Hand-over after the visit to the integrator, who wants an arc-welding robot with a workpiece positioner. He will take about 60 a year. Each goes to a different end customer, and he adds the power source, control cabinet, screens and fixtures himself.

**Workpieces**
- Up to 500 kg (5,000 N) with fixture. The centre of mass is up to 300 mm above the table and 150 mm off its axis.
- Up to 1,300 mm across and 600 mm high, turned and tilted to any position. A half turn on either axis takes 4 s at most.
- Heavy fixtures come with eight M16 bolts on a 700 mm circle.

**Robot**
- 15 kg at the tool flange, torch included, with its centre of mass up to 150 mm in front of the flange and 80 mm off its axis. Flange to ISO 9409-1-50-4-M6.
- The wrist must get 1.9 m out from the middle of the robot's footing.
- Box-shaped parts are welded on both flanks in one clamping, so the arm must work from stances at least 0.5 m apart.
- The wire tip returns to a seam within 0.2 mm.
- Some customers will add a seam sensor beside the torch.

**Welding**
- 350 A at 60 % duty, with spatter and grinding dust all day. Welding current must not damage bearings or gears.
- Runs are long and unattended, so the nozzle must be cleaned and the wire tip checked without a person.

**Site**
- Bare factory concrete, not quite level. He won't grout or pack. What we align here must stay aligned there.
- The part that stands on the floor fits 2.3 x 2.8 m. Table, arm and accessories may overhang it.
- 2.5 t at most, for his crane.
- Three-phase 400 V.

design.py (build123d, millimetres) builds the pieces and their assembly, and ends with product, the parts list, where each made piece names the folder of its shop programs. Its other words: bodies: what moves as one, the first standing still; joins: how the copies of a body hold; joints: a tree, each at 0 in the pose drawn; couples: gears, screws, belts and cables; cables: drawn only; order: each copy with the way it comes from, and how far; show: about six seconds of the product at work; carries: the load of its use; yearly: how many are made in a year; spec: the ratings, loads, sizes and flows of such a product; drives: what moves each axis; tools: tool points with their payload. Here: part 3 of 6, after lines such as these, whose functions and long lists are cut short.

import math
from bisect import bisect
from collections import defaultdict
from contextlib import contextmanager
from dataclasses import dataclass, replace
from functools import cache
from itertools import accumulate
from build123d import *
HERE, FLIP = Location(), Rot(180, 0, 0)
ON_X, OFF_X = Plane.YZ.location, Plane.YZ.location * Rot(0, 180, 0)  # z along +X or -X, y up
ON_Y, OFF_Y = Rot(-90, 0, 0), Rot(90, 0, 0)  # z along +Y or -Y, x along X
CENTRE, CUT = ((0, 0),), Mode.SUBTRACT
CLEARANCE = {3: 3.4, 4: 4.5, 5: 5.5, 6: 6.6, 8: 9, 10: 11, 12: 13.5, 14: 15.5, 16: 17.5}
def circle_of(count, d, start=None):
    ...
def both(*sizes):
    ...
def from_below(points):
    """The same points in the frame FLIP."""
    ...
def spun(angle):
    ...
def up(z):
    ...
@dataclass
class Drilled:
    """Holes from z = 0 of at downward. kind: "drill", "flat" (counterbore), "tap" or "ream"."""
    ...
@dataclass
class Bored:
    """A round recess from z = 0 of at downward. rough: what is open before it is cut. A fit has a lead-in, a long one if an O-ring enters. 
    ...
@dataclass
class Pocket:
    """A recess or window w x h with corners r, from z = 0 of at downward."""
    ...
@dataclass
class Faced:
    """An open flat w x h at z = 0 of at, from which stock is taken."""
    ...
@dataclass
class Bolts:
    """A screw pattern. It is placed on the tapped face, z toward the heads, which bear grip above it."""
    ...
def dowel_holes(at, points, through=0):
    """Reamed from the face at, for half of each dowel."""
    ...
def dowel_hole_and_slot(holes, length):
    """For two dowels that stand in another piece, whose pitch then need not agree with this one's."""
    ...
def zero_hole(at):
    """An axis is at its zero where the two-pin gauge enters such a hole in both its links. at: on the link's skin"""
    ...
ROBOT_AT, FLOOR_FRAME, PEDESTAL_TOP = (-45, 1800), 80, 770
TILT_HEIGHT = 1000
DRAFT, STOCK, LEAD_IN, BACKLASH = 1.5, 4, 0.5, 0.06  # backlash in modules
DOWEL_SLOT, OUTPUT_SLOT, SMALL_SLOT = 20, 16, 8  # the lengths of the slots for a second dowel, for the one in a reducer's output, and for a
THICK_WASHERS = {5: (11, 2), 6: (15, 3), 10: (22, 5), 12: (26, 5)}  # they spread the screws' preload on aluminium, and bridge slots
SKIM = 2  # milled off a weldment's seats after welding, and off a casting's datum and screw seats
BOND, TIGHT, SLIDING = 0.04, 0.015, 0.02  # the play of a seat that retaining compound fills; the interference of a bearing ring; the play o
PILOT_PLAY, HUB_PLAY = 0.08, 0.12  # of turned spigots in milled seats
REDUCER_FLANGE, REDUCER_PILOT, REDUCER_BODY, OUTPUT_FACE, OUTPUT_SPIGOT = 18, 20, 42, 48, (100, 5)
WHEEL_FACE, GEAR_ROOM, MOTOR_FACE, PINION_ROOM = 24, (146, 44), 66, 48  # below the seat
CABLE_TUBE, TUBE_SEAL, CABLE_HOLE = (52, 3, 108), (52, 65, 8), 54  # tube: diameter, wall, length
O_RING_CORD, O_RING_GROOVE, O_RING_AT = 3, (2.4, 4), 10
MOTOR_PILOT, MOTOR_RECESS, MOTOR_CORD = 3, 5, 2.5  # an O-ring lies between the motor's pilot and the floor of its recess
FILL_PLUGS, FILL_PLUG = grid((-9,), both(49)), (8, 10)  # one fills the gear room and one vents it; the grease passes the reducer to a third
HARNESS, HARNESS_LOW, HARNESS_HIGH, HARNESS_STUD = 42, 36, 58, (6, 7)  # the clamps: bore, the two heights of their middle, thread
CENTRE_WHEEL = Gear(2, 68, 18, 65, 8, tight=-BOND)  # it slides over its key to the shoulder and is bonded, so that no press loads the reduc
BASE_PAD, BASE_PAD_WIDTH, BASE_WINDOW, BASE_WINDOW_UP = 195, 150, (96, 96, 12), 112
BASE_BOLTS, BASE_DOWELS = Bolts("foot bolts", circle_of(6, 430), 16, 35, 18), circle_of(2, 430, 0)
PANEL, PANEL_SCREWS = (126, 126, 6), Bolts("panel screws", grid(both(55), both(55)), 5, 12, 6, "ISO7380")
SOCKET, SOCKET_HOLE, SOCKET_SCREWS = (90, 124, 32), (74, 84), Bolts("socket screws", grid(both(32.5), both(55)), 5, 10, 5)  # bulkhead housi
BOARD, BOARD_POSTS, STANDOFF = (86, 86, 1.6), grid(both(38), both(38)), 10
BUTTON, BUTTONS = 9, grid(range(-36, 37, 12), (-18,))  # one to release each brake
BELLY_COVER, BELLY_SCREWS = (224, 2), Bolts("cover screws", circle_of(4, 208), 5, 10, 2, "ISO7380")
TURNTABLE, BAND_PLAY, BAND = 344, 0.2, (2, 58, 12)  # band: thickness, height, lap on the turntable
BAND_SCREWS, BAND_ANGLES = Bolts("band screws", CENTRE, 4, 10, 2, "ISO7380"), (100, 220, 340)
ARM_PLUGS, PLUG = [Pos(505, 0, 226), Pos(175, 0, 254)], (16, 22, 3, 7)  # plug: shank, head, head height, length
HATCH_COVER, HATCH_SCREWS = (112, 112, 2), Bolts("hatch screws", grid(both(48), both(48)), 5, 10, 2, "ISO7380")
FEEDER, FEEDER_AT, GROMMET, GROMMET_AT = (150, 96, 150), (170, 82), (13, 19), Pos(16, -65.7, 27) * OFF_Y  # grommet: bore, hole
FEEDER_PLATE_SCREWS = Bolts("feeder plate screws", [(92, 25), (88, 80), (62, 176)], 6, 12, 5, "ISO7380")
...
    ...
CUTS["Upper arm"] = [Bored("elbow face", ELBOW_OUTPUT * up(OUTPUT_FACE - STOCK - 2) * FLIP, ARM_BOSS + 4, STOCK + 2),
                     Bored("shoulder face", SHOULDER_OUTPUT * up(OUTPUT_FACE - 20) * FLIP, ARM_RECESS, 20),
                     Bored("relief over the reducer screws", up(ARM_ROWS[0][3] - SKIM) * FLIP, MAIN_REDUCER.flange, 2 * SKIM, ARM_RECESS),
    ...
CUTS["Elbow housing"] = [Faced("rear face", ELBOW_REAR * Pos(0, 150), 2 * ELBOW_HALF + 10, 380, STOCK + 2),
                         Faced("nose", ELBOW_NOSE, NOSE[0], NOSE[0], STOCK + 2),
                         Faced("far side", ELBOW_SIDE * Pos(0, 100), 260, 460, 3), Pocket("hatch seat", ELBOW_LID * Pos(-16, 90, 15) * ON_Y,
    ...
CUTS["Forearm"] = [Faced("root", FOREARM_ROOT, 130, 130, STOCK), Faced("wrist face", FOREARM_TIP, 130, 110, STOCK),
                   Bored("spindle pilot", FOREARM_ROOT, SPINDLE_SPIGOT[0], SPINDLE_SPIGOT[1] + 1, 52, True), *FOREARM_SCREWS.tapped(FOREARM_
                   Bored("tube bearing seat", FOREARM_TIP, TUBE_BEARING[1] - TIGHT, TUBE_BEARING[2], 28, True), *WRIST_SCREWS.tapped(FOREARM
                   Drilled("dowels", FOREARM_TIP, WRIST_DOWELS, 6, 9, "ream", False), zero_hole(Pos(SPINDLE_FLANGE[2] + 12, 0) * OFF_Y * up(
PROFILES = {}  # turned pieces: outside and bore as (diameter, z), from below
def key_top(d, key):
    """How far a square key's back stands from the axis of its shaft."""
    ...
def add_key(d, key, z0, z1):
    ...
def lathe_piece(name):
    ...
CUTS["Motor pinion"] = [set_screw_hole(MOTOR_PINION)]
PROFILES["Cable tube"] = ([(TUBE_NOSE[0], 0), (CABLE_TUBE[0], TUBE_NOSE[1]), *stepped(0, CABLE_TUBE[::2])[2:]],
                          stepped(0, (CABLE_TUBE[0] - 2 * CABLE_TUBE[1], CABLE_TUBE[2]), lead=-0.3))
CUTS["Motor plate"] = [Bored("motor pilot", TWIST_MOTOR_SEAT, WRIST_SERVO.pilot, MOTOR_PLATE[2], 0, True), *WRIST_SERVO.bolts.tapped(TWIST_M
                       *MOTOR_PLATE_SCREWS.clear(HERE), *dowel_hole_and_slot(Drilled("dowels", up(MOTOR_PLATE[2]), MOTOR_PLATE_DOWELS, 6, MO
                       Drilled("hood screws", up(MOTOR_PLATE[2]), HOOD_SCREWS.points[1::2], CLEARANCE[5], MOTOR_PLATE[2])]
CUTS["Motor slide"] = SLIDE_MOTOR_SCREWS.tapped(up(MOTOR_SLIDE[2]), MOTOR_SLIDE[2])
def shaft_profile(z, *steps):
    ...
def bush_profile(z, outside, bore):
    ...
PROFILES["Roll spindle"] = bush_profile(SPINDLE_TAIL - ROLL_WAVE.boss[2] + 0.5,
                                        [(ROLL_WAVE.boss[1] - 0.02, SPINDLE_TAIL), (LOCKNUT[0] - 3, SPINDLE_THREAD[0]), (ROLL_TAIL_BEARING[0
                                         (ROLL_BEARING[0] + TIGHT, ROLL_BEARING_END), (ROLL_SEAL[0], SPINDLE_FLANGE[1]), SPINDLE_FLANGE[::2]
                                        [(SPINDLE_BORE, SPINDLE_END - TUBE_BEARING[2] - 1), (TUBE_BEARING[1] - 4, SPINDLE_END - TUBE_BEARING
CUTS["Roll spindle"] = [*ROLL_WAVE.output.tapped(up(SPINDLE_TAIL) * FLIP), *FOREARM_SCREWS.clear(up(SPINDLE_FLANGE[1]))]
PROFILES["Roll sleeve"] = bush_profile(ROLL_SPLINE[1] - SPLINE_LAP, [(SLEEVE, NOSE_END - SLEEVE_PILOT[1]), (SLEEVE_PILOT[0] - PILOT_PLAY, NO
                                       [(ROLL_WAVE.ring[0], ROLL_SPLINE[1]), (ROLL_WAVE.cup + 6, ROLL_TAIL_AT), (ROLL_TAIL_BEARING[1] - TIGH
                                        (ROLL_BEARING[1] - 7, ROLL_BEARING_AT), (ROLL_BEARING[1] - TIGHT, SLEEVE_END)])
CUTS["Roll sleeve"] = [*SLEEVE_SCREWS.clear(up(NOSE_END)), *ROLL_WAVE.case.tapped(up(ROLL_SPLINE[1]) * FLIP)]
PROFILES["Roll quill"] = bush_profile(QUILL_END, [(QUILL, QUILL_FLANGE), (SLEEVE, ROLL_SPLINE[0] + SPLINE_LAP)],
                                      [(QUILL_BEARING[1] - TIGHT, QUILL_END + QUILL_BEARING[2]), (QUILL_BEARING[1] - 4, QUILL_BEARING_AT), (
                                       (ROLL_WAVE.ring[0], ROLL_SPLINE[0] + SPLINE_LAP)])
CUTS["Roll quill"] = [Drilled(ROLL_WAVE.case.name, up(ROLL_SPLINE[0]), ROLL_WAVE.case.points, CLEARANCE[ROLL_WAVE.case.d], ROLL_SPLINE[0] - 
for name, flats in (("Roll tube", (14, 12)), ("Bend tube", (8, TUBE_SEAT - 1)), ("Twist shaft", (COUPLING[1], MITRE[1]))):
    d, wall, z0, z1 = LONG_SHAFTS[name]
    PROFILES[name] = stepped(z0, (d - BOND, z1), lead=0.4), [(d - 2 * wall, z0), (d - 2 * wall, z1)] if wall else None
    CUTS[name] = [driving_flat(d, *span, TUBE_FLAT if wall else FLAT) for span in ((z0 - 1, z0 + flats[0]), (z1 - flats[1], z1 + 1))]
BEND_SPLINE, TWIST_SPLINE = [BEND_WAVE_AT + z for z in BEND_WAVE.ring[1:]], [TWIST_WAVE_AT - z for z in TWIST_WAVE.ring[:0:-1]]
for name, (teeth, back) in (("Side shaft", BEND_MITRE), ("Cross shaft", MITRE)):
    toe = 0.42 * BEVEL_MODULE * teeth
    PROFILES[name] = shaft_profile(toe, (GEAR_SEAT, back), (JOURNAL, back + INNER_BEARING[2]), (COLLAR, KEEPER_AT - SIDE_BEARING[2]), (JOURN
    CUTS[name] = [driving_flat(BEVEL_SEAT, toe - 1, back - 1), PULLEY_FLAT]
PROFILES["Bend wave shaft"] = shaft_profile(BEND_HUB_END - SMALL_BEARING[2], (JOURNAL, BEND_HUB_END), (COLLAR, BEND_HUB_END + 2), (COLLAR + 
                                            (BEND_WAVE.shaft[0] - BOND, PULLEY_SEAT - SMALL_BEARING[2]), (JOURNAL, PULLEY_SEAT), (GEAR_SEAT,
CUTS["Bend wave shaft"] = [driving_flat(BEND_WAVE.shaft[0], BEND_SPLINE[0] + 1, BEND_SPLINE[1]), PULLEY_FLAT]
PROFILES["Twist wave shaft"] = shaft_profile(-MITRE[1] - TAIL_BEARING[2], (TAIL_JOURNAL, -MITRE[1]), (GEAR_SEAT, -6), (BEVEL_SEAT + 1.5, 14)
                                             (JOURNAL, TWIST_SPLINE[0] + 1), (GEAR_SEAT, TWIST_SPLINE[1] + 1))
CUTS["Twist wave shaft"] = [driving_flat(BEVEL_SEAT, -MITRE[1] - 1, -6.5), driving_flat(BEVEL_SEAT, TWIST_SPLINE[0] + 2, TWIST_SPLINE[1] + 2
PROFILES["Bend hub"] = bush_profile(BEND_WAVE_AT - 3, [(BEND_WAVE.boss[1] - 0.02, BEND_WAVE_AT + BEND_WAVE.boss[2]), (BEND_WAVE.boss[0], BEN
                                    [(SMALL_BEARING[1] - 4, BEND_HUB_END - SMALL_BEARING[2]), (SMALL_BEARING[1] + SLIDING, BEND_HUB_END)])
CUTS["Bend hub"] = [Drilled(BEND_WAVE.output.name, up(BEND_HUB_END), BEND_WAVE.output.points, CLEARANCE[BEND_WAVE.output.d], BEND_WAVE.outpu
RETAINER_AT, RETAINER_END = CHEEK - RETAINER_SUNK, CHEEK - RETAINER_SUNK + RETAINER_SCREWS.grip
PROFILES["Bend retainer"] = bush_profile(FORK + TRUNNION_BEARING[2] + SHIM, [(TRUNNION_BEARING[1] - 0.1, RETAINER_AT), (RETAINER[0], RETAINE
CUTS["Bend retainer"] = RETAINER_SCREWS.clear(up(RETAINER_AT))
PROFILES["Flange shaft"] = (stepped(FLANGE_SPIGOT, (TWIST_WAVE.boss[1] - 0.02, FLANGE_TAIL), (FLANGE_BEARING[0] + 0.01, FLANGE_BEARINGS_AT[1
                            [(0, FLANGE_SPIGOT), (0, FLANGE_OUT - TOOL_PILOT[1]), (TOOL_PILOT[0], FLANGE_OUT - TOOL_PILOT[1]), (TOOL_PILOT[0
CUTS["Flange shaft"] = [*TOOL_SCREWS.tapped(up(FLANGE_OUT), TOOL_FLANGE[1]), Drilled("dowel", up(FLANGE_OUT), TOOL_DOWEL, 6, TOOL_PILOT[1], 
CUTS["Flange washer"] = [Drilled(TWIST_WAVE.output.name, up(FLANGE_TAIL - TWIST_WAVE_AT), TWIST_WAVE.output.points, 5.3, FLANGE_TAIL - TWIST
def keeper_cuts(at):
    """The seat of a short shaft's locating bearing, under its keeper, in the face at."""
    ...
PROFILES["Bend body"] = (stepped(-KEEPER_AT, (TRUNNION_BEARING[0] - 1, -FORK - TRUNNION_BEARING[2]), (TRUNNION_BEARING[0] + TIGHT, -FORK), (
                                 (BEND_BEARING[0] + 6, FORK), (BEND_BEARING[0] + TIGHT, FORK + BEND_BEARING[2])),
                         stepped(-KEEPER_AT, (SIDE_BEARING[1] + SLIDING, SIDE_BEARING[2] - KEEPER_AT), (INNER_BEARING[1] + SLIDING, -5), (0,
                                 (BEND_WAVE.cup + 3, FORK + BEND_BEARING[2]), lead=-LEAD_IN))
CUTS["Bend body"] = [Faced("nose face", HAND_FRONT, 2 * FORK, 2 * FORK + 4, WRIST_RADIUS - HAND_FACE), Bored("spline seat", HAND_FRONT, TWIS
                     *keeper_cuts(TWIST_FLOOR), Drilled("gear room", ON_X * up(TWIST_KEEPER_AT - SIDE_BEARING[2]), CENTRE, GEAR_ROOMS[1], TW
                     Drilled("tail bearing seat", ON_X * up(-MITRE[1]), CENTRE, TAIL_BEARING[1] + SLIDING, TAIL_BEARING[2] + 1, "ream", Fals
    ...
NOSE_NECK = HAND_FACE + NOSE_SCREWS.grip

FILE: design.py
PROFILES["Nose cap"] = bush_profile(HAND_FACE, [(NOSE_FLANGE[1], NOSE_NECK), NOSE_CAP],
                                    [(TWIST_WAVE.ring[0], TWIST_SPLINE[1] + 4), (FLANGE_BEARING[1] + 0.5, FLANGE_BEARINGS_AT[0]), (FLANGE_BEARING[1] - TIGHT, FLANGE_BEARINGS_AT[0] + FLANGE_BEARING[2]),
                                     (FLANGE_BEARING[1] - 4, FLANGE_BEARINGS_AT[1]), (FLANGE_BEARING[1] - TIGHT, NOSE_CAP[1])])
CUTS["Nose cap"] = NOSE_SCREWS.clear(up(NOSE_NECK) * FLIP)


def make_bend_body():
    return lathe_piece("Bend body")


def make_nose_cap():
    with BuildPart() as part:
        turned(closed(*PROFILES["Nose cap"]))
        slab(oblong(NOSE_FLANGE[0], NOSE_FLANGE[0]), HAND_FACE, NOSE_CAP[1], mode=Mode.INTERSECT)
        machine(CUTS["Nose cap"])
    return part.part


WRIST_REAR, WRIST_CHEEKS, CHEEK_SEAT = OFF_X * up(-WRIST_BACK), [side * up(CHEEK) for side in (ON_Y, OFF_Y)], ON_Y * up(FORK)
SIDE_AXIS, PILOT_SEAT = Pos(SIDE_SHAFTS_AT, 0), OFF_X * up(-SIDE_SHAFTS_AT - MITRE[1])
FORK_PROFILE = [(60, -60), (60, 60), (-WEDGE - 60, 60), (-FORK_ROOT, FORK_ROOT - WEDGE), (-FORK_ROOT, WEDGE - FORK_ROOT), (-WEDGE - 60, -60)]


def belt_side_cuts(at, inner):
    """What each cheek has under its cover. inner: how far from the middle the side shaft's bore ends."""
    step = KEEPER_SUNK + SIDE_BEARING[2]
    return [*keeper_cuts(at * SIDE_AXIS), Bored("inner bearing seat", at * SIDE_AXIS * up(-step), INNER_BEARING[1] + SLIDING, CHEEK - step - inner, 0, True),
            *WRIST_IDLER_SCREW.tapped(at * Pos(*WRIST_IDLER_AT)), *WRIST_COVER_SCREWS.tapped(at)]


CUTS["Wrist housing"] = [Bored("bend gear room", WRIST_REAR, GEAR_ROOMS[0], SIDE_SHAFTS_AT - WRIST_BACK - GEAR_ROOM_STEP),
                         Drilled("twist gear room", OFF_X * up(GEAR_ROOM_STEP - SIDE_SHAFTS_AT), CENTRE, GEAR_ROOMS[1], MITRE[1] + GEAR_ROOM_STEP, "flat", False),
                         Drilled("pilot bearing seat", PILOT_SEAT, CENTRE, STEADY_BEARING[1] + 0.02, STEADY_BEARING[2], "ream", False),
                         Bored("way for the bend gear", CHEEK_SEAT * SIDE_AXIS, GEAR_ROOMS[0], FORK - 10),
                         *CHEEK_SCREWS.tapped(CHEEK_SEAT), Drilled("cheek dowels", CHEEK_SEAT, CHEEK_DOWELS, 6, 8, "ream", False),
                         *dowel_hole_and_slot(Drilled("dowels", WRIST_REAR, [(-y, z) for y, z in WRIST_DOWELS], 6, 9, "ream", False), SMALL_SLOT),
                         *WRIST_SCREWS.clear(WRIST_REAR * up(-WRIST_SCREWS.grip)), WRIST_SCREWS.clear(ON_X * up(WRIST_BACK), 30)[0], *belt_side_cuts(WRIST_CHEEKS[1], 5),
                         Bored("retainer recess", WRIST_CHEEKS[1], RETAINER[0] + 1, RETAINER_SUNK), Bored("bend bearing seat", OFF_Y * up(RETAINER_AT), TRUNNION_BEARING[1] + 0.02, RETAINER_AT - FORK + 1, 0, True),
                         *RETAINER_SCREWS.tapped(OFF_Y * up(RETAINER_AT)), zero_hole(Pos(0, -FORK - 8, WRIST_RADIUS))]
CUTS["Wrist cheek"] = [Bored("bend bearing seat", CHEEK_SEAT * FLIP, BEND_BEARING[1] - TIGHT, BEND_BEARING[2], 0, True),
                       Bored("spline seat", CHEEK_SEAT * up(BEND_BEARING[2]) * FLIP, BEND_WAVE.ring[0], BEND_SPLINE[1] - FORK - BEND_BEARING[2], 0, True),
                       Bored("input bearing seat", ON_Y * up(BEND_SPLINE[1]) * FLIP, SMALL_BEARING[1] + SLIDING, PULLEY_SEAT - BEND_SPLINE[1], 0, True),
                       Drilled("way for the shaft", WRIST_CHEEKS[0], CENTRE, SMALL_BEARING[1] - 3, CHEEK - PULLEY_SEAT, "flat"),
                       *BEND_WAVE.case.clear(ON_Y * up(BEND_SPLINE[1]), CHEEK - BEND_SPLINE[1] - BEND_WAVE.case.grip), *CHEEK_SCREWS.clear(CHEEK_SEAT, CHEEK - FORK - CHEEK_SCREWS.grip),
                       *dowel_hole_and_slot(Drilled("cheek dowels", CHEEK_SEAT * FLIP, CHEEK_DOWELS, 6, 9, "ream", False), SMALL_SLOT), *belt_side_cuts(WRIST_CHEEKS[0], FORK - 1)]


def wrist_outline():
    with BuildSketch() as sketch:
        add(between((WRIST_BACK, 0), both(WRIST_RADIUS)))
        Circle(WRIST_RADIUS)
    return sketch.sketch


def make_wrist_housing():
    with BuildPart() as part:
        slab(wrist_outline(), -CHEEK, FORK, ON_Y)
        slab(outline(FORK_PROFILE), -FORK, FORK, OFF_Y, CUT)
        machine(CUTS["Wrist housing"])
    return part.part


def make_wrist_cheek():
    with BuildPart() as part:
        slab(wrist_outline(), FORK, CHEEK, ON_Y)
        machine(CUTS["Wrist cheek"])
    return part.part


CUTS["Wrist cover"] = [Pocket("belt room", Pos(SIDE_SHAFTS_AT / 2, 0) * FLIP, BELT_ROOM[0] - SIDE_SHAFTS_AT, BELT_ROOM[0], BELT_ROOM[0] / 2, BELT_ROOM[1]),
                       Bored("idler room", Pos(*WRIST_IDLER_AT) * FLIP, IDLER[0] + 8, BELT_ROOM[1]), *WRIST_COVER_SCREWS.clear(HERE, WRIST_COVER - WRIST_COVER_SCREWS.grip),
                       Drilled("plug hole", up(WRIST_COVER), [WRIST_IDLER_AT], WRIST_PLUG[0], WRIST_COVER - BELT_ROOM[1])]


def wrist_cover_outline():
    return belt([(0, 0, WRIST_RADIUS), (SIDE_SHAFTS_AT, 0, WRIST_COVER_TAIL)])


def make_wrist_cover():
    with BuildPart() as part:
        extrude(wrist_cover_outline(), WRIST_COVER)
        rod(WRIST_COVER_BOSS[0], WRIST_COVER, WRIST_COVER + WRIST_COVER_BOSS[1])
        machine(CUTS["Wrist cover"])
    return part.part


def make_bearing_keeper():
    return plate(oblong(*KEEPER), KEEPER_SCREWS.grip, KEEPER_SCREWS.clear(HERE), [disc(SIDE_BEARING[1] - 4)])


# ------------------------------------------------------------------ Torch bracket, feeder plate, flat covers, board

CLAMP_FACE, CLAMP_END = up(-CLAMP_GAP / 2), ON_X * up(TORCH_CLAMP / 2)
CUTS["Torch bracket"] = [Bored("handle seat", HANDLE * CLAMP_END, TORCH_HANDLE[0], TORCH_CLAMP), *MOUNT_SCREWS.clear(ON_X * up(MOUNT_END)), *CLAMP_SCREWS.tapped(HANDLE * CLAMP_FACE),
                         Drilled("threads for a seam sensor", ON_Y * up(BRACKET_WIDTH / 2), SENSOR_HOLES, 8, 12, "tap", False)]
CUTS["Torch cap"] = [Bored("handle seat", CLAMP_END, TORCH_HANDLE[0], TORCH_CLAMP), *CLAMP_SCREWS.clear(CLAMP_FACE)]


def bracket_outline():
    sole = MOUNT_END + MOUNT_SCREWS.grip
    jaw = [(HANDLE * CLAMP_FACE * Pos(side * TORCH_CLAMP / 2, 0, z)).position for side, z in ((1, -TORCH_CLAMP), (1, 0), (-1, 0), (-1, -TORCH_CLAMP))]
    corners = [(MOUNT_END, -52), (sole, -52), (sole, 54), *[(p.X, p.Z) for p in jaw], (MOUNT_END, 68)]
    with BuildSketch() as sketch:
        add(outline(corners))
        fillet([sketch.vertices().sort_by_distance(corners[k])[0] for k in (2, 6)], 11)
    return sketch.sketch


def make_torch_bracket():
    with BuildPart() as part:
        slab(bracket_outline(), -BRACKET_WIDTH / 2, BRACKET_WIDTH / 2, OFF_Y)
        machine(CUTS["Torch bracket"])
    return part.part


def make_torch_cap():
    with BuildPart() as part:
        block(both(TORCH_CLAMP / 2), both(BRACKET_WIDTH / 2), (CLAMP_GAP, CLAMP_SCREWS.grip), CLAMP_FACE)
        machine(CUTS["Torch cap"])
    return part.part


def make_feeder_plate():
    return plate(outline([(78, 12), (240, 40), (240, 125), (110, 150), (74, 190), (48, 184), (56, 160), (84, 142), (84, 108), (78, 98)], 6), FEEDER_SCREWS.grip,
                 [*FEEDER_PLATE_SCREWS.clear(HERE), *FEEDER_SCREWS.clear(Pos(*FEEDER_AT))])


CUTS["Scale band"] = [Drilled("band screws", at * up(BAND[0] + BAND_PLAY / 2), CENTRE, CLEARANCE[BAND_SCREWS.d], BAND[0] + 1) for at in BAND_SEATS]


def make_scale_band():
    """A bright skirt without ticks, which keeps spatter out of the waist."""
    with BuildPart() as part:
        rod(TURNTABLE + BAND_PLAY, BAND[2] - BAND[1], BAND[2])
        rod(TURNTABLE + BAND_PLAY - 2 * BAND[0], BAND[2] - BAND[1], BAND[2], mode=CUT)
        machine(CUTS["Scale band"])
    return part.part


def make_belly_cover():
    return plate(disc(BELLY_COVER[0]), BELLY_COVER[1], BELLY_SCREWS.clear(HERE))


def make_elbow_hatch():
    return plate(oblong(*HATCH_COVER[:2], 8), HATCH_COVER[2], HATCH_SCREWS.clear(HERE))


CUTS["Socket panel"] = [*PANEL_SCREWS.clear(HERE), *SOCKET_SCREWS.tapped(up(PANEL[2]), PANEL[2])]
BOARD_SCREWS, POST_SCREWS = Bolts("board screws", BOARD_POSTS, 3, 6, BOARD[2], "ISO7380"), Bolts("post screws", BOARD_POSTS, 3, 10, PANEL[2], "ISO7380")
CUTS["Board panel"] = [*PANEL_SCREWS.clear(HERE), *POST_SCREWS.clear(HERE), Drilled("release buttons", up(PANEL[2]), from_below(BUTTONS), BUTTON + 0.5, PANEL[2])]


def make_socket_panel():
    return plate(oblong(*PANEL[:2], 8), PANEL[2], CUTS["Socket panel"], [oblong(*SOCKET_HOLE, 3)])


def make_board_panel():
    return plate(oblong(*PANEL[:2], 8), PANEL[2], CUTS["Board panel"])


def make_brake_board():  # comes out with its panel, where its lamp is read and its fuse changed
    return plate(oblong(*BOARD[:2]), BOARD[2], [Drilled("mounting holes", up(BOARD[2]), BOARD_POSTS, 3.2, BOARD[2])])


# ------------------------------------------------------------------ Base frame, pedestal, cleaner bracket

def channel_section(back, legs, wall):
    """A channel with its back on the x axis and its legs along +y."""
    half = back / 2
    return outline([(-half, 0), (half, 0), (half, legs), (half - wall, legs), (half - wall, wall), (wall - half, wall), (wall - half, legs), (-half, legs)])


def mitred_channel(inside, cuts=()):
    """A side of the frame along z, open toward +y."""
    half, legs = inside / 2, CHANNEL[1]
    with BuildPart() as part:
        slab(channel_section(*CHANNEL), -half - legs, half + legs)
        slab(outline([(0, -half), (legs, -half - legs), (legs, half + legs), (0, half)]), -CHANNEL[0], CHANNEL[0], ON_X, Mode.INTERSECT)
        machine(cuts)
    return part.part


FRAME_WIDTH, FRAME_LENGTH = FRAME_X[1] - FRAME_X[0], FRAME_Y[1] - FRAME_Y[0]
LEVELLERS = [(LEVELLER_IN[1], z) for z in both(FRAME_WIDTH / 2 - LEVELLER_IN[0])]
CUTS["End channel"] = [Drilled("levelling screws", ON_X * up(CHANNEL[0] / 2), LEVELLERS, CLEARANCE[LEVELLER[0]], CHANNEL[2]),
                       *[Pocket("notch", Pos(0, CHANNEL[1], z) * OFF_X * up(CHANNEL[0] / 2), 2 * CHANNEL_NOTCH[1], CHANNEL_NOTCH[0], CHANNEL_NOTCH[0] / 2, CHANNEL[2] + 0.5) for z in NOTCHES_AT]]
for deck, pad, at, bolts, dowels, jacks in (("Front deck", "Column pad", Pos(FOOT_MIDDLE, 0, DECK), FOOT_BOLTS, FOOT_DOWELS, COLUMN_JACKS),
                                            ("Rear deck", "Pedestal pad", PEDESTAL_AT * up(DECK), PEDESTAL_BOLTS, PEDESTAL_DOWELS, PEDESTAL_JACKS)):
    CUTS[deck] = [*bolts.tapped(at, DECK), dowel_holes(at, dowels, DECK), Drilled("levelling jacks", at, jacks, JACK[0], DECK, "tap")]
    CUTS[pad] = [Drilled(bolts.name, up(SEAT_PAD), bolts.points, CLEARANCE[bolts.d], SEAT_PAD), dowel_holes(up(SEAT_PAD), dowels, SEAT_PAD)]
CUTS["Rear deck"] += REAR_COVER_SCREWS.tapped(Pos(*REAR_COVER_AT, DECK), DECK)
CUTS["Front deck"] += [cut for x, y in DECK_COVERS_AT for cut in DECK_COVER_SCREWS.tapped(Pos(x, y, DECK), DECK)]


def make_end_channel():
    return mitred_channel(FRAME_WIDTH, CUTS["End channel"])

def make_side_channel():
    return mitred_channel(FRAME_LENGTH)


def make_bearer():
    return plate(channel_section(*BEARER), FRAME_WIDTH)


def make_lifting_lug():
    length, high, thick, hole = LIFTING_LUG
    return plate(outline([(-length / 2, 0), (length / 2, 0), (length / 2, 15), (30, high), (-30, high), (-length / 2, 15)]), thick, windows=[disc(hole, 0, high - 30)])


def between(xs, ys, r=0):
    return oblong(abs(xs[1] - xs[0]), abs(ys[1] - ys[0]), r, sum(xs) / 2, sum(ys) / 2)


def make_front_deck():
    return plate(between(FRAME_X, (FRAME_Y[0], DECK_SEAM)), DECK, CUTS["Front deck"], [oblong(*HAND_HOLE, x, y) for x, y in DECK_COVERS_AT])


def make_deck_cover():
    return plate(oblong(*DECK_COVER[:2], 3), DECK_COVER[2], DECK_COVER_SCREWS.clear(HERE))


def make_rear_deck():
    return plate(between(FRAME_X, (DECK_SEAM, FRAME_Y[1])), DECK, CUTS["Rear deck"], [oblong(*REAR_HAND_HOLE, *REAR_COVER_AT)])


def make_rear_cover():
    return plate(oblong(*REAR_COVER[:2], 3), REAR_COVER[2], REAR_COVER_SCREWS.clear(HERE))


def jack_holes():
    return [disc(JACK_HOLE, x, y) for x, y in PEDESTAL_JACKS]


def make_pedestal_pad():
    return plate(disc(PEDESTAL_PAD[0]), SEAT_PAD, CUTS["Pedestal pad"], [disc(PEDESTAL_PAD[1]), *jack_holes()])


def make_column_pad():
    return plate(oblong(*COLUMN_PAD), SEAT_PAD, CUTS["Column pad"], [oblong(*FOOT_WINDOW)])


def foot_cuts(thickness, bolts, dowels):
    """A foot is drawn with its sole up, as it is milled."""
    return [Drilled(bolts.name, up(thickness), from_below(bolts.points), CLEARANCE[bolts.d], thickness), *dowel_hole_and_slot(dowel_holes(up(thickness), dowels), DOWEL_SLOT)]


PEDESTAL_TUBE = PEDESTAL_TOP - PEDESTAL_HEAD[1] - PEDESTAL_FOOT[1] - SEAT_PAD - FLOOR_FRAME
CUTS["Pedestal foot"] = foot_cuts(PEDESTAL_FOOT[1], PEDESTAL_BOLTS, PEDESTAL_DOWELS)
CUTS["Pedestal head"] = [*BASE_BOLTS.tapped(up(PEDESTAL_HEAD[1]), PEDESTAL_HEAD[1]), dowel_holes(up(PEDESTAL_HEAD[1]), BASE_DOWELS)]
CUTS["Bracket pad"] = [Faced("saddle", up(PAD_SADDLE[1]) * FLIP, PAD_SADDLE[0], BRACKET_PAD[1], PAD_SADDLE[1]), *BRACKET_BOLTS.tapped(up(BRACKET_PAD[2]), BRACKET_PAD[2] - PAD_SADDLE[1])]
CUTS["Pedestal tube"] = [Drilled("way for the cleaner's lead", LEAD_ENTRY, CENTRE, LEAD_GROMMET[1], PEDESTAL[1] + 1)]


def make_pedestal_tube():
    return plate(disc(PEDESTAL[0]), PEDESTAL_TUBE, CUTS["Pedestal tube"], [disc(PEDESTAL[0] - 2 * PEDESTAL[1])])


def make_pedestal_foot():
    return plate(disc(PEDESTAL_FOOT[0]), PEDESTAL_FOOT[1], CUTS["Pedestal foot"], [disc(PEDESTAL[0] - 60), *jack_holes()])


def make_pedestal_head():
    return plate(disc(PEDESTAL_HEAD[0]), PEDESTAL_HEAD[1], CUTS["Pedestal head"], [disc(PEDESTAL[0] - 90)])


def make_bracket_pad():
    return plate(oblong(*BRACKET_PAD[:2]), BRACKET_PAD[2], CUTS["Bracket pad"])


def make_bracket_flange():
    return plate(oblong(*BRACKET_PAD[:2], 6), BRACKET_FLANGE, BRACKET_BOLTS.clear(HERE))


def square_tube(length):
    side, wall = BRACKET_TUBE
    return plate(oblong(side, side, 2 * wall), length, windows=[oblong(side - 2 * wall, side - 2 * wall, wall)])


def make_bracket_arm():
    return square_tube(BRACKET_ARM)


def make_bracket_post():
    return square_tube(BRACKET_POST)


def make_bracket_gusset():
    return plate(outline([(12, 0), (GUSSET[0], 0), (GUSSET[0], 6), (6, GUSSET[1]), (0, GUSSET[1]), (0, 12)]), GUSSET[2])


def make_cleaner_shelf():
    return plate(oblong(*SHELF[:2], 8), SHELF[2], CLEANER_SCREWS.clear(Pos(SHELF_OUT - CLEANER_OUT, 0)), [disc(12, SHELF_OUT - POSTS_OUT[1])])


CUTS["Gauge plate"] = [Drilled("gauge thread", up(GAUGE_PLATE[2]), CENTRE, 12, GAUGE_PLATE[2], "tap")]


def make_gauge_plate():
    return plate(oblong(*GAUGE_PLATE[:2], 8), GAUGE_PLATE[2], CUTS["Gauge plate"])


# ------------------------------------------------------------------ Positioner drive but for the tilt hub

PINION_AT, BRUSH_SEAT, SLIP_RING_SEAT = Pos(RING_OFFSET, 0, 0), up(-DRIVE_PLATE[3]), up(SKIM + HUB_SPIGOT + 1) * FLIP
ADJUSTER_FACE = -DRIVE_PLATE[3] - ADJUSTER[2]
PINION_FOOT = ADJUSTER_FACE + GEARHEAD_OUTPUT[1]
MESH_BLOCK_SEAT, GREASE_BRUSH_SEAT = PINION_AT * Pos(*MESH_BLOCK_AT, -DRIVE_PLATE[3]) * FLIP, spun(GREASE_BRUSH_AT[1]) * Pos(GREASE_BRUSH_AT[0], 0)
MESH_SCREW_AXIS = up(MESH_BLOCK[2] / 2) * ON_X
CUTS["Drive plate"] = [Bored("ring recess", HERE, RING_INNER[1], RING_RECESS, DRIVE_BORE, True), *RING_BOLTS.tapped(up(-RING_RECESS), DRIVE_PLATE[3] - RING_RECESS),
                       *ADJUSTER_BOLTS.tapped(PINION_AT, DRIVE_PLATE[3]), *DRIVE_BOLTS.clear(up(-DRIVE_PLATE[3])), *BRUSH_SCREWS.tapped(BRUSH_SEAT * FLIP), *MESH_BLOCK_SCREWS.tapped(MESH_BLOCK_SEAT),
                       dowel_holes(PINION_AT, ADJUSTER_PIVOT, DRIVE_PLATE[3]), Drilled("grease brush", GREASE_BRUSH_SEAT, CENTRE, CLEARANCE[GREASE_STEM[0]], DRIVE_PLATE[3])]
CUTS["Adjusting plate"] = [Bored("reducer pilot", up(ADJUSTER[2]), GEARHEAD_PILOT[0], ADJUSTER[2], GEARHEAD_PILOT[0] - 6, True), *GEARHEAD_BOLTS.tapped(up(ADJUSTER[2]), ADJUSTER[2]),
                           Drilled("wide holes that let the mesh be set", up(ADJUSTER[2]), ADJUSTER_BOLTS.points, ADJUSTER_HOLE, ADJUSTER[2]), dowel_holes(up(ADJUSTER[2]), ADJUSTER_PIVOT)]
CUTS["Mesh block"] = [*MESH_BLOCK_SCREWS.clear(HERE), Drilled("mesh screw", MESH_SCREW_AXIS * up(MESH_BLOCK[0] / 2), CENTRE, MESH_SCREW[0], MESH_BLOCK[0], "tap")]
for name, high, spigot in (("Tilt hub", HUB[1], HUB_SPIGOT), ("Table hub", TABLE_HUB, 0)):
    PROFILES[name] = bush_profile(-HUB_SPIGOT, [(HUB_BORE - 0.05, 0), (HUB[0], high), *([(HUB_BORE - HUB_PLAY, high + spigot)] if spigot else [])], [(HUB_INSIDE, high + spigot)])
    CUTS[name] = [Drilled("hub screws", up(high), HUB_BOLTS.points, CLEARANCE[HUB_BOLTS.d], high)]
PROFILES["Insulating disc"] = bush_profile(-HUB_SPIGOT, [(HUB_INSIDE - HUB_PLAY, 0), (INSULATOR[2], INSULATOR[0]), (HUB_INSIDE - HUB_PLAY, INSULATOR[0] + HUB_SPIGOT)], [(INSULATOR[1], INSULATOR[0] + HUB_SPIGOT)])
CUTS["Insulating disc"] = [Drilled("insulating bushes", up(INSULATOR[0]), HUB_BOLTS.points, INSULATING_BUSH[2], INSULATOR[0])]
PROFILES["Slip ring"], CUTS["Slip ring"] = shaft_profile(0, SLIP_RING), SLIP_RING_SCREWS.clear(HERE)
PINION_SEAT = sum(RING_GEAR) / 2 - RING_PINION.width / 2 - PINION_FOOT
PINION_TOP, PINION_NECK, PINION_PILOT = PINION_SEAT + RING_PINION.width, (56, 3), (50, 4)  # the neck, in which the hob runs out: diameter, fillets
PROFILES["Ring pinion"] = (stepped(0, (GEARHEAD_OUTPUT[0], PINION_BOLTS.grip), (RING_PINION.tip, PINION_TOP)),
                           [(PINION_PILOT[0] + 1, 0), (PINION_PILOT[0], LEAD_IN), PINION_PILOT, (0, PINION_PILOT[1]), (0, PINION_TOP)])
CUTS["Ring pinion"] = PINION_BOLTS.clear(HERE)


def hub_seat(at, d, pilot):
    """Cut into a weldment's face after welding."""
    return [Bored("hub seat", at, d, SKIM, DRIVE_BORE), Bored("hub pilot", at * up(-SKIM), pilot, HUB_SPIGOT + 1, DRIVE_BORE, True)]


def drive_plate_outline():
    with BuildSketch() as sketch:
        add(between(DRIVE_PLATE[:2], both(DRIVE_PLATE[2] / 2), 15))
        add([disc(DRIVE_BORE), disc(PINION_HOLE, RING_OFFSET)], mode=CUT)
    return sketch.sketch


def make_drive_plate():
    with BuildPart() as part:
        slab(drive_plate_outline(), -DRIVE_PLATE[3], 0)
        machine(CUTS["Drive plate"])
    return part.part


def make_adjusting_plate():
    return plate(oblong(*ADJUSTER[:2], 12), ADJUSTER[2], CUTS["Adjusting plate"])


def make_tilt_hub():
    return lathe_piece("Tilt hub")


def make_table_hub():
    return lathe_piece("Table hub")


def make_insulating_disc():
    """It centres the table on its hub, and keeps the welding current out of the slewing ring and the gears."""
    return lathe_piece("Insulating disc")


def make_slip_ring():
    return lathe_piece("Slip ring")


def make_mesh_block():
    return plate(oblong(*MESH_BLOCK[:2]), MESH_BLOCK[2], CUTS["Mesh block"])


def make_ring_pinion():
    neck, r = PINION_NECK
    with BuildPart() as part:
        rod(GEARHEAD_OUTPUT[0], 0, PINION_SEAT - r)
        slab(toothed(RING_MODULE, RING_PINION.teeth, RING_BACKLASH, (0, 0.04, 0.12, 0.25, 0.45, 0.7, 1)), PINION_SEAT - r, PINION_TOP)
        turned(closed(*PROFILES["Ring pinion"]), mode=Mode.INTERSECT)
        revolve(OFF_Y * between((neck / 2, GEARHEAD_OUTPUT[0]), (PINION_BOLTS.grip, PINION_SEAT), r), Axis.Z, mode=CUT)
        machine(CUTS["Ring pinion"])
    return part.part


# ------------------------------------------------------------------ Column. Upright plates are drawn with y as the height.

COLUMN_Z = (FLOOR_FRAME + SEAT_PAD + FOOT[2], COLUMN_TOP)
COLUMN_INSIDE = (COLUMN_X[0] + COLUMN_FRONT, COLUMN_X[1] - COLUMN_BACK)
COLUMN_MIDDLE = sum(COLUMN_X) / 2
COLUMN_PANEL = Pos(0, COLUMN_SOCKET_UP, COLUMN_BACK)


def lid_threads(thickness):
    return [Drilled("lid screws", Pos(0, COLUMN_TOP, thickness / 2) * ON_Y, [(y, 0) for _, y in LID_SCREWS.points[:2]], LID_SCREWS.d, 14, "tap", False)]


CUTS["Column foot"] = foot_cuts(FOOT[2], FOOT_BOLTS, FOOT_DOWELS)
CUTS["Column front"] = lid_threads(COLUMN_FRONT)
CUTS["Column back"] = [*lid_threads(COLUMN_BACK), *DOOR_SCREWS.tapped(Pos(0, DOOR_UP, COLUMN_BACK), COLUMN_BACK), *PANEL_SCREWS.tapped(COLUMN_PANEL, COLUMN_BACK),
                       *[tie_hole(at, COLUMN_BACK) for _, at in COLUMN_TIES]]
CUTS["Drive post"], CUTS["Drive block"] = [[Drilled("drive plate screw", up(DRIVE_POST[1]), points, DRIVE_BOLTS.d, 24, "tap", False)] for points in (CENTRE, DRIVE_BLOCK_HOLES)]
CUTS["Drive block"] += [Faced("seat", Pos(0, sum(DRIVE_BLOCK) / 2, DRIVE_POST[1]), 2 * COLUMN_RIB_UP, DRIVE_BLOCK[1] - DRIVE_BLOCK[0], SKIM)]

def make_column_foot():
    with BuildSketch() as sketch:
        Rectangle(*FOOT[:2])
        chamfer(sketch.vertices(), FOOT_CHAMFER)
    return plate(sketch.sketch, FOOT[2], CUTS["Column foot"], [oblong(*FOOT_WINDOW)])


def make_column_front():
    return plate(between(both(COLUMN_HALF + COLUMN_LIP), COLUMN_Z), COLUMN_FRONT, CUTS["Column front"], [disc(HUB[0] + 6, 0, TILT_HEIGHT)])


def make_column_near_side():
    return plate(between(COLUMN_INSIDE, COLUMN_Z), COLUMN_SIDE, windows=[disc(COLUMN_CAP[0], *COLUMN_CAP_AT), disc(COLUMN_PLUG, *COLUMN_PLUG_AT)])


def make_column_far_side():
    return plate(between(COLUMN_INSIDE, COLUMN_Z), COLUMN_SIDE)


def make_column_back():
    return plate(between(both(COLUMN_HALF), COLUMN_Z), COLUMN_BACK, CUTS["Column back"], [oblong(DOOR[0] - 50, DOOR[1] - 56, 20, 0, DOOR_UP), oblong(*BASE_WINDOW, 0, COLUMN_SOCKET_UP)])


def make_column_rib():
    return plate(between((0, COLUMN_RIB[0]), both(COLUMN_HALF - COLUMN_SIDE)), COLUMN_RIB[1])


def make_column_ledge():
    return plate(between((0, COLUMN_LEDGE), both(COLUMN_HALF - COLUMN_SIDE)), COLUMN_RIB[1])


def make_column_lid():
    return plate(oblong(COLUMN_X[1] - COLUMN_X[0], 2 * COLUMN_HALF, 3), COLUMN_LID, LID_SCREWS.clear(HERE))


def make_column_door():
    return plate(oblong(*DOOR[:2], 10), DOOR[2], DOOR_SCREWS.clear(HERE))


def make_drive_post():
    return plate(disc(DRIVE_POST[0]), DRIVE_POST[1], CUTS["Drive post"])


def drive_block_outline():
    """About the tilt axis; its straight back lies on the column's side."""
    with BuildSketch() as sketch:
        add(between(both(COLUMN_RIB_UP), (DRIVE_BLOCK[0], COLUMN_HALF - COLUMN_SIDE)))
        Circle(RING_ROOM / 2, mode=CUT)
    return sketch.sketch


def make_drive_block():  # welded to front, side and rib, but not along the ring; the land beside its seat takes the side's seam
    return plate(drive_block_outline(), DRIVE_POST[1] + SKIM, CUTS["Drive block"])


def make_index_pin():
    return plate(disc(INDEX_PIN[0]), INDEX_PIN[1])


def make_index_lug():
    return plate(disc(INDEX_PIN[0] - 10), INDEX_LUG)


# ------------------------------------------------------------------ Upright and beam

UPRIGHT_WIDTH, UPRIGHT_NECK = both(UPRIGHT_HALF), UPRIGHT_Z[1] - UPRIGHT_HEAD
UPRIGHT_INSIDE = (UPRIGHT_X[0] + UPRIGHT_WALL, UPRIGHT_X[1] - UPRIGHT_WALL)
HEEL_RUN, HEEL_RISE = UPRIGHT_INSIDE[1] - UPRIGHT_INSIDE[0], UPRIGHT_HEEL - UPRIGHT_Z[0]
CRADLE_DROP = UPRIGHT_X[1] - HARNESS_HIGH  # where the lines run down the upright
CUTS["Upright front"] = HUB_HATCH_SCREWS.tapped(Pos(0, TILT_HEIGHT, UPRIGHT_WALL), UPRIGHT_WALL)
CUTS["Face pad"] = [*BEAM_BOLTS.tapped(up(FACE_PAD[2]), FACE_PAD[2]), dowel_holes(up(FACE_PAD[2]), BEAM_DOWELS)]
CUTS["Upright head"] = [Drilled("studs", up(UPRIGHT_HEAD), STUDS, STUD[0], UPRIGHT_HEAD, "tap")]
BOSS_SCREW_SEATS, HUB_SCREW_SEATS = [[spun(angle) * up(z) * ON_X * up(d / 2) for angle in both(45, 135)] for d, z in ((HUB_BOSS[0], HUB_BOSS[1] / 2), (HUB[0], HUB_SCREWS_AT))]
CUTS["Tilt hub"] += [cut for at in HUB_SCREW_SEATS for cut in BOSS_SCREW.tapped(at)]
CUTS["Hub boss"] = [*hub_seat(up(HUB_BOSS[1]), HUB[0] + 2, HUB_BORE), Drilled("hub screws", up(HUB_BOSS[1]), HUB_BOLTS.points, CLEARANCE[HUB_BOLTS.d], HUB_BOSS[1]),
                    *[tie_hole(at) for _, at in HUB_TIES], *[cut for at in BOSS_SCREW_SEATS for cut in BOSS_SCREW.tapped(at)]]


def make_upright_front():
    bolt_ends = [disc(BEAM_BOLTS.d + 4, y, z) for y, z in BEAM_BOLTS.points if z > UPRIGHT_Z[0]]
    return plate(between(UPRIGHT_WIDTH, (UPRIGHT_Z[0], UPRIGHT_NECK)), UPRIGHT_WALL, CUTS["Upright front"], [disc(HUB_HATCH[0], 0, TILT_HEIGHT), disc(CABLE_WAY, 0, CABLE_WAY_UP), *bolt_ends])


def make_upright_back():
    return plate(between(UPRIGHT_WIDTH, (UPRIGHT_HEEL, UPRIGHT_NECK)), UPRIGHT_WALL, windows=[disc(HUB_HATCH[0] - 6, 0, TILT_HEIGHT)])


def make_upright_side():
    x0, x1 = UPRIGHT_INSIDE
    return plate(outline([(x0, UPRIGHT_Z[0]), (x1, UPRIGHT_HEEL), (x1, UPRIGHT_NECK), (x0, UPRIGHT_NECK)]), UPRIGHT_WALL)


def make_upright_rib():
    return plate(between(UPRIGHT_INSIDE, both(UPRIGHT_HALF - UPRIGHT_WALL)), UPRIGHT_WALL, windows=[disc(RIB_GROMMET[1], CRADLE_DROP)])


def make_upright_heel():
    lap = UPRIGHT_WALL * HEEL_RISE / HEEL_RUN
    return plate(between((lap, math.hypot(HEEL_RUN, HEEL_RISE)), both(UPRIGHT_HALF - UPRIGHT_WALL)), UPRIGHT_WALL)


def make_upright_head():
    return plate(oblong(UPRIGHT_X[1] - UPRIGHT_X[0], 2 * UPRIGHT_HALF), UPRIGHT_HEAD, CUTS["Upright head"])


def make_hub_boss():
    return plate(disc(HUB_BOSS[0]), HUB_BOSS[1], CUTS["Hub boss"], [disc(DRIVE_BORE)])


def make_face_pad():
    return plate(between(UPRIGHT_WIDTH, FACE_PAD[:2]), FACE_PAD[2], CUTS["Face pad"], [disc(CABLE_WAY, 0, CABLE_WAY_UP)])


def make_counterweight():
    return plate(oblong(*WEIGHT[:2], 4), WEIGHT[2], windows=[disc(STUD[0] + 4, x, y) for x, y in STUDS])


BEAM_NEAR = OFF_Y * up(BEAM_HALF)
BEAM_OPENING = (-160, 315), both(88), 15
CUTS["Beam near half"], CUTS["Beam far half"] = [[Drilled(DRIVE_BOLTS.name, up(BEAM_Z[1]), DRIVE_BOLTS.points[k::2], DRIVE_BOLTS.d, BEAM_WALL, "tap")] for k in (0, 1)]
CUTS["Beam near half"] += BEAM_HATCH_SCREWS.tapped(BEAM_NEAR * Pos(*BEAM_HATCH_AT), BEAM_WALL)
CUTS["Beam far half"] += [tie_hole(at, BEAM_WALL) for _, at in BEAM_TIES]
CUTS["Beam flange"] = [*BEAM_BOLTS.clear(HERE), *EARTH_SCREW.tapped(EARTH_SEAT), *dowel_hole_and_slot(dowel_holes(up(BEAM_FLANGE[2]), BEAM_DOWELS), DOWEL_SLOT)]
CUTS["Drive pad"] = [Drilled(DRIVE_BOLTS.name, up(DRIVE_PAD[1]), [(x, 0) for x, _ in DRIVE_BOLTS.points[::2]], CLEARANCE[DRIVE_BOLTS.d], DRIVE_PAD[1])]
CUTS["Beam sole"] = [cut for x in SOLE_HATCHES for cut in BEAM_HATCH_SCREWS.tapped(Pos(x, 0) * FLIP, BEAM_WALL)]


def beam_section(inset, sole):
    """The beam's outline, rounded at its two upper edges."""
    with BuildSketch() as sketch:
        add(between(both(BEAM_HALF - inset), (sole, BEAM_Z[1] - inset)))
        fillet(sketch.vertices().group_by(Axis.Y)[-1], BEAM_BEND + BEAM_WALL - inset)
    return sketch.sketch


def hatch_window(x, y=0):
    return oblong(BEAM_HATCH[0] - 40, BEAM_HATCH[1] - 40, 15, x, y)


def beam_side_windows():
    return [hatch_window(*BEAM_HATCH_AT), disc(PLUG[0], *BEAM_PLUG_AT)]


def beam_half(side, cuts, windows=()):
    """One of the two bent plates that meet along the beam's top."""
    with BuildPart() as part:
        slab(beam_section(0, BEAM_Z[0]), *BEAM_X, ON_X)
        slab(beam_section(BEAM_WALL, BEAM_Z[0]), *BEAM_X, ON_X, CUT)
        slab(between(*BEAM_OPENING), BEAM_Z[1] - BEAM_WALL, BEAM_Z[1], mode=CUT)
        block(BEAM_X, (0, -side * BEAM_HALF), BEAM_Z, mode=CUT)
        for window in windows:
            slab(window, -BEAM_WALL, 0, BEAM_NEAR, CUT)
        machine(cuts)
    return part.part


def make_beam_near_half():
    return beam_half(-1, CUTS["Beam near half"], beam_side_windows())


def make_beam_far_half():
    return beam_half(1, CUTS["Beam far half"])


def make_drive_pad():
    return plate(between(DRIVE_PLATE[:2], both(DRIVE_PAD[0] / 2)), DRIVE_PAD[1], CUTS["Drive pad"])


def make_beam_sole():
    return plate(between(BEAM_X, both(BEAM_HALF - BEAM_WALL)), BEAM_WALL, CUTS["Beam sole"], [hatch_window(x) for x in SOLE_HATCHES])


def make_beam_end():
    return plate(beam_section(BEAM_WALL, BEAM_Z[0] + BEAM_WALL), BEAM_WALL)


def make_beam_flange():
    return plate(between(UPRIGHT_WIDTH, BEAM_FLANGE[:2]), BEAM_FLANGE[2], CUTS["Beam flange"], [disc(CABLE_WAY, 0, CABLE_WAY_UP)])


def make_hub_hatch():
    return plate(disc(HUB_HATCH[1]), HUB_HATCH[2], HUB_HATCH_SCREWS.clear(HERE))


def make_beam_hatch():
    return plate(oblong(*BEAM_HATCH[:2], 8), BEAM_HATCH[2], BEAM_HATCH_SCREWS.clear(HERE))


def make_type_plate():
    return plate(oblong(*TYPE_PLATE[:2], 3), TYPE_PLATE[2])


def make_load_plate():
    return plate(oblong(*LOAD_PLATE[:2], 3), LOAD_PLATE[2])


# ------------------------------------------------------------------ Table

CUTS["Faceplate"] = [*hub_seat(FLIP, INSULATOR[2] + 2, HUB_INSIDE), *SLIP_RING_SCREWS.tapped(SLIP_RING_SEAT), Drilled("insulating bushes", up(FACEPLATE[1]), HUB_BOLTS.points, INSULATING_BUSH[2], FACEPLATE[1]),
                     Drilled("fixture bolts", up(FACEPLATE[1]), FIXTURE_HOLES, 16, FACEPLATE[1], "tap")]  # for a heavy fixture in place of the upper discs
CUTS["Table post"] = [Drilled("table screw", up(TABLE_RIM[2]), CENTRE, TABLE_SCREWS.d, 20, "tap", False)]
SKIRT_SEATS = [spun(60 * k) * up(SKIRT_RING[1] / 2) * ON_X * up(GEAR_SKIRT[0] / 2 - GEAR_SKIRT[1]) for k in range(6)]
CUTS["Gear skirt"] = [Drilled(SKIRT_SCREWS.name, at * up(GEAR_SKIRT[1]), CENTRE, CLEARANCE[SKIRT_SCREWS.d], GEAR_SKIRT[1] + 1) for at in SKIRT_SEATS]
CUTS["Skirt ring"] = [cut for at in SKIRT_SEATS for cut in SKIRT_SCREWS.tapped(at, SKIRT_RING[0] + 1)]
CUTS["Table disc"], CUTS["Wear sheet"] = [[Drilled(TABLE_SCREWS.name, up(thick), TABLE_SCREWS.points, CLEARANCE[TABLE_SCREWS.d], thick)] for _, thick in (TABLE_DISC, WEAR_SHEET)]

PROFILES["Centre boss"] = (stepped(-TABLE_DISC[1] - WEAR_SHEET[1], (CENTRE_BOSS[1] - 0.6, -WEAR_SHEET[1]), (CENTRE_BOSS[0], CENTRE_BOSS[3]), lead=1),
                           stepped(-TABLE_DISC[1] - WEAR_SHEET[1], (CENTRE_BOSS[2], CENTRE_BOSS[3]), lead=-1))


def make_faceplate():
    return plate(disc(FACEPLATE[0]), FACEPLATE[1], CUTS["Faceplate"], [disc(DRIVE_BORE)])


def make_table_rim():
    return plate(disc(TABLE_RIM[0]), TABLE_RIM[2], windows=[disc(TABLE_RIM[0] - 2 * TABLE_RIM[1])])


def make_gear_skirt():  # keeps fingers and spatter from the table's gears
    return plate(disc(GEAR_SKIRT[0]), GEAR_SKIRT[2], CUTS["Gear skirt"], [disc(GEAR_SKIRT[0] - 2 * GEAR_SKIRT[1])])


def make_skirt_ring():
    outside = GEAR_SKIRT[0] - 2 * GEAR_SKIRT[1] - BAND_PLAY
    return plate(disc(outside), SKIRT_RING[1], CUTS["Skirt ring"], [disc(outside - 2 * SKIRT_RING[0])])


def make_table_post():
    return plate(disc(TABLE_POST), TABLE_RIM[2], CUTS["Table post"])


def make_rim_lug():
    return plate(oblong(*RIM_LUG[:2], 3), RIM_LUG[2])


def make_table_disc():
    return plate(disc(TABLE_DISC[0]), TABLE_DISC[1], CUTS["Table disc"], [disc(CENTRE_BOSS[1])])


def make_wear_sheet():
    return plate(disc(WEAR_SHEET[0]), WEAR_SHEET[1], CUTS["Wear sheet"], [disc(CENTRE_BOSS[0] + 1)])


def make_centre_boss():
    return lathe_piece("Centre boss")


# ------------------------------------------------------------------ Bought parts, drawn to their outer sizes

def hexagon(across_flats):
    return outline(circle_of(6, across_flats / math.cos(math.radians(30)), 0))


def make_screw(standard, d, length):
    with BuildPart() as part:
        tip = min(0.6, 0.12 * d)
        shank = [(d - 2 * tip, -length), (d, tip - length), (d, 0)]
        if standard == "ISO4762":
            head = {3: 5.5, 4: 7, 5: 8.5, 6: 10, 8: 13, 10: 16, 12: 18, 16: 24}[d]
            turned(closed([*shank, (head, 0), (head, 0.9 * d), (head - 0.2 * d, d)]))
            slab(hexagon({3: 2.5, 4: 3, 5: 4, 6: 5, 8: 6, 10: 8, 12: 10, 16: 14}[d]), 0.45 * d, d, mode=CUT)
        elif standard == "ISO7380":
            head = {3: 5.7, 4: 7.6, 5: 9.5, 6: 10.5, 10: 17.5}[d]
            turned(closed([*shank, (head, 0), (head, 0.1 * d), (0.8 * head, 0.35 * d), (0.45 * head, 0.55 * d)]))
            slab(hexagon({3: 2, 4: 2.5, 5: 3, 6: 4, 10: 6}[d]), 0.2 * d, d, mode=CUT)
        elif standard == "ISO4017":
            across, high = {12: (18, 7.5), 14: (21, 8.8), 16: (24, 10)}[d]
            turned(closed(shank))
            slab(hexagon(across), 0, high)
        else:
            turned(closed(shank))
            slab(hexagon(d / 2), -0.4 * d, 0, mode=CUT)
    return part.part


def make_stud():
    with BuildPart() as part:
        turned(closed(stepped(-STUD[1], (STUD[0], 0))))
    return part.part


def make_nut(d, across_flats, high):
    return plate(hexagon(across_flats), high, windows=[disc(d)])


def make_levelling_jack():
    (d, bore, high), (across, head) = JACK, JACK_HEAD
    with BuildPart() as part:
        turned(closed(stepped(0, JACK_FOOT, (d, high - head))))
        slab(hexagon(across), high - head, high)
        rod(bore, 0, high, mode=CUT)
    return part.part


def make_washer():
    return plate(disc(30), 3, windows=[disc(17)])


def make_thick_washer(d):
    across, thick = THICK_WASHERS[d]
    return plate(disc(across), thick, windows=[disc(d + 0.5)])


def make_dowel(d, length):
    with BuildPart() as part:
        turned(closed(stepped(0, (d, length), lead=0.3)))
    return part.part


def make_ring(bore, outside, width):
    with BuildPart() as part:
        turned(closed(stepped(0, (outside, width), lead=0.3), stepped(0, (bore, width), lead=-0.3)))
    return part.part


def make_inner_ring(bore, outside, width):
    return make_ring(bore, bore + 0.32 * (outside - bore), width)


def make_ball_ring(bore, outside, width):
    # Balls or needles, cage and seals as one ring a little below the others' faces
    with BuildPart() as part:
        rod(outside - 0.3 * (outside - bore) - 0.03, 0.4, width - 0.4)
        rod(bore + 0.32 * (outside - bore) + 0.03, 0, width, mode=CUT)
    return part.part


def make_outer_ring(bore, outside, width):
    return make_ring(outside - 0.3 * (outside - bore), outside, width)


def make_lip_seal(bore, outside, width):
    with BuildPart() as part:
        turned([(bore + 2, 0), (outside + 0.1, 0), (outside + 0.1, width), (outside - 3, width), (outside - 3, 2), (bore + 4, 2), (bore + 3, width - 1), (bore - 0.3, width - 2), (bore - 0.3, width - 3)])
    return part.part


def make_o_ring(bore, cord):
    with BuildPart() as part:
        Torus((bore + cord) / 2, cord / 2)
    return part.part


def make_locknut():
    bore, outside, width, _ = LOCKNUT
    with BuildPart() as part:
        turned([(bore, 0), (outside, 0), (outside, width - 3), (outside - 10, width), (bore, width)])
        with PolarLocations(outside / 2, 4):
            Box(6, 7, 3 * width, mode=CUT)
    return part.part


def square_frame(side):
    with BuildSketch() as sketch:
        Rectangle(side, side)
        Circle(0.66 * side, mode=Mode.INTERSECT)
    return sketch.sketch


def make_stator(servo):
    """Flange, stator and end shields; the corners are fluted for the screws."""
    with BuildPart() as part:
        slab(square_frame(servo.square), -servo.stator, 0)
        turned(closed(stepped(-1, (servo.pilot - 0.03, MOTOR_PILOT))))
        rod(2 * servo.bolts.d + 3, -servo.stator, -servo.flange, points=servo.bolts.points, mode=CUT)
        rod(CLEARANCE[servo.bolts.d], -servo.flange, 0, points=servo.bolts.points, mode=CUT)
        turned(closed(stepped(-servo.stator, (0.52 * servo.square, -servo.flange - 6), (servo.shaft[0] + 0.08, MOTOR_PILOT), lead=-0.3)), mode=CUT)
    return part.part


def make_rotor(servo):
    d, length, key = servo.shaft
    with BuildPart() as part:
        turned(closed(stepped(-servo.brake - 8, (d, 4 - servo.stator), (0.52 * servo.square - 1, -servo.flange - 6.1), (d, length))))
        add_key(d, key, 7, length - 2)
    return part.part


def make_brake(servo):
    with BuildPart() as part:
        turned(closed(stepped(-servo.brake, (0.9 * servo.square, -servo.stator), lead=1), stepped(-servo.brake, (servo.shaft[0] + 0.08, -servo.stator), lead=-0.3)))
    return part.part


def plug_of(servo):
    """Where the hybrid cable's keyed plug sits on the encoder cap; it points along +x."""
    return Pos(0.36 * servo.square, 0, -(servo.brake + servo.encoder) / 2)


def make_encoder(servo):
    d = 0.7 * (servo.encoder - servo.brake)
    with BuildPart() as part:
        turned(closed(stepped(-servo.encoder, (0.6 * servo.square, -servo.brake), lead=1.5)))
        turned(closed(stepped(-0.15 * servo.square, (d, 0))), plug_of(servo) * ON_X)
        rod(servo.shaft[0] + 0.08, -servo.brake - 8.1, -servo.brake, mode=CUT)
    return part.part


def make_reducer_case(reducer):
    pilot, (deep, wide) = reducer.pilot - 0.12, O_RING_GROOVE
    with BuildPart() as part:
        turned(closed(stepped(-REDUCER_PILOT, (pilot, -O_RING_AT - wide / 2), (reducer.pilot - 2 * deep, wide / 2 - O_RING_AT), (pilot, 0), (reducer.flange, REDUCER_FLANGE), (reducer.pilot + 4, REDUCER_BODY)),
                      stepped(-REDUCER_PILOT, (reducer.hub + 0.06, 5), (reducer.hub + 12.06, 30), (reducer.hub + 0.06, REDUCER_BODY), lead=-LEAD_IN)))
        machine(reducer.case.clear(HERE))
    return part.part


def output_holes(reducer):
    face = up(OUTPUT_FACE)
    return [*reducer.output.tapped(face), dowel_holes(face, reducer.dowel), Drilled("drain", face, reducer.drain, FILL_PLUG[0], FILL_PLUG[1] + 3, "tap", False),
            Drilled("drain", face, reducer.drain, 6, OUTPUT_FACE + REDUCER_PILOT)]


def make_reducer_output(reducer):
    top = OUTPUT_FACE + OUTPUT_SPIGOT[1]
    with BuildPart() as part:
        turned(closed(stepped(1 - REDUCER_PILOT, (reducer.hub, 5.03), (reducer.hub + 12, 29.97), (reducer.hub, OUTPUT_FACE), (OUTPUT_SPIGOT[0] - 0.04, top)),
                      stepped(1 - REDUCER_PILOT, (78.06, -10), (86.06, 0), (CABLE_TUBE[0] + 1, 20), (CABLE_TUBE[0] + BOND, OUTPUT_FACE), (CABLE_TUBE[0] - 2 * CABLE_TUBE[1], top), lead=-LEAD_IN)))
        machine(output_holes(reducer))
    return part.part


def make_reducer_input():
    foot = -WHEEL_FACE - CENTRE_WHEEL.width
    with BuildPart() as part:
        turned(closed(stepped(foot, (CENTRE_WHEEL.bore, -WHEEL_FACE), (78, -9.97), (86, -0.03)), stepped(foot, (CABLE_TUBE[0] + 1, -0.03), lead=-LEAD_IN)))
        add_key(CENTRE_WHEEL.bore, CENTRE_WHEEL.key, foot + 1, -WHEEL_FACE - 1)
    return part.part


def cut_keyed_bore(d, key, z0, z1):
    rod(d, z0, z1, mode=CUT)
    block((0, key_top(d, key) + 0.2), both(key / 2), (z0, z1), mode=CUT)


def cut_flatted_bore(d, z0, z1, *round_ends, flat=FLAT):
    """A bore with a driving flat on +x, which stops short of an end where the shaft's shoulder lies."""
    with BuildSketch() as sketch:
        Circle(d / 2)
        add(between((d / 2 - flat, d), both(d)), mode=CUT)
    slab(sketch.sketch, z0, z1, mode=CUT)
    for z in round_ends:
        rod(d, z - 1.2, z + 1.2, mode=CUT)


def make_circular_spline(wave, tapped=False):
    d, z0, z1 = wave.ring
    with BuildPart() as part:
        turned(closed(stepped(z0, (d - 0.02, z1), lead=0.3), stepped(z0, (wave.cup + 0.06, z1), lead=-0.3)))
        rod(wave.case.d if tapped else CLEARANCE[wave.case.d], z0, z1, points=wave.case.points, mode=CUT)
    return part.part


def make_flexspline(wave):
    (boss, bore, thick), inside, end = wave.boss, wave.cup - 1.6, wave.ring[2] - 0.5
    with BuildPart() as part:
        turned([(bore, 0), (boss, 0), (boss, 1), (wave.cup, 1), (wave.cup, end), (inside, end), (inside, 1.8), (boss, 1.8), (boss, thick), (bore, thick)])
        rod(CLEARANCE[wave.output.d], 0, thick, points=wave.output.points, mode=CUT)
    return part.part
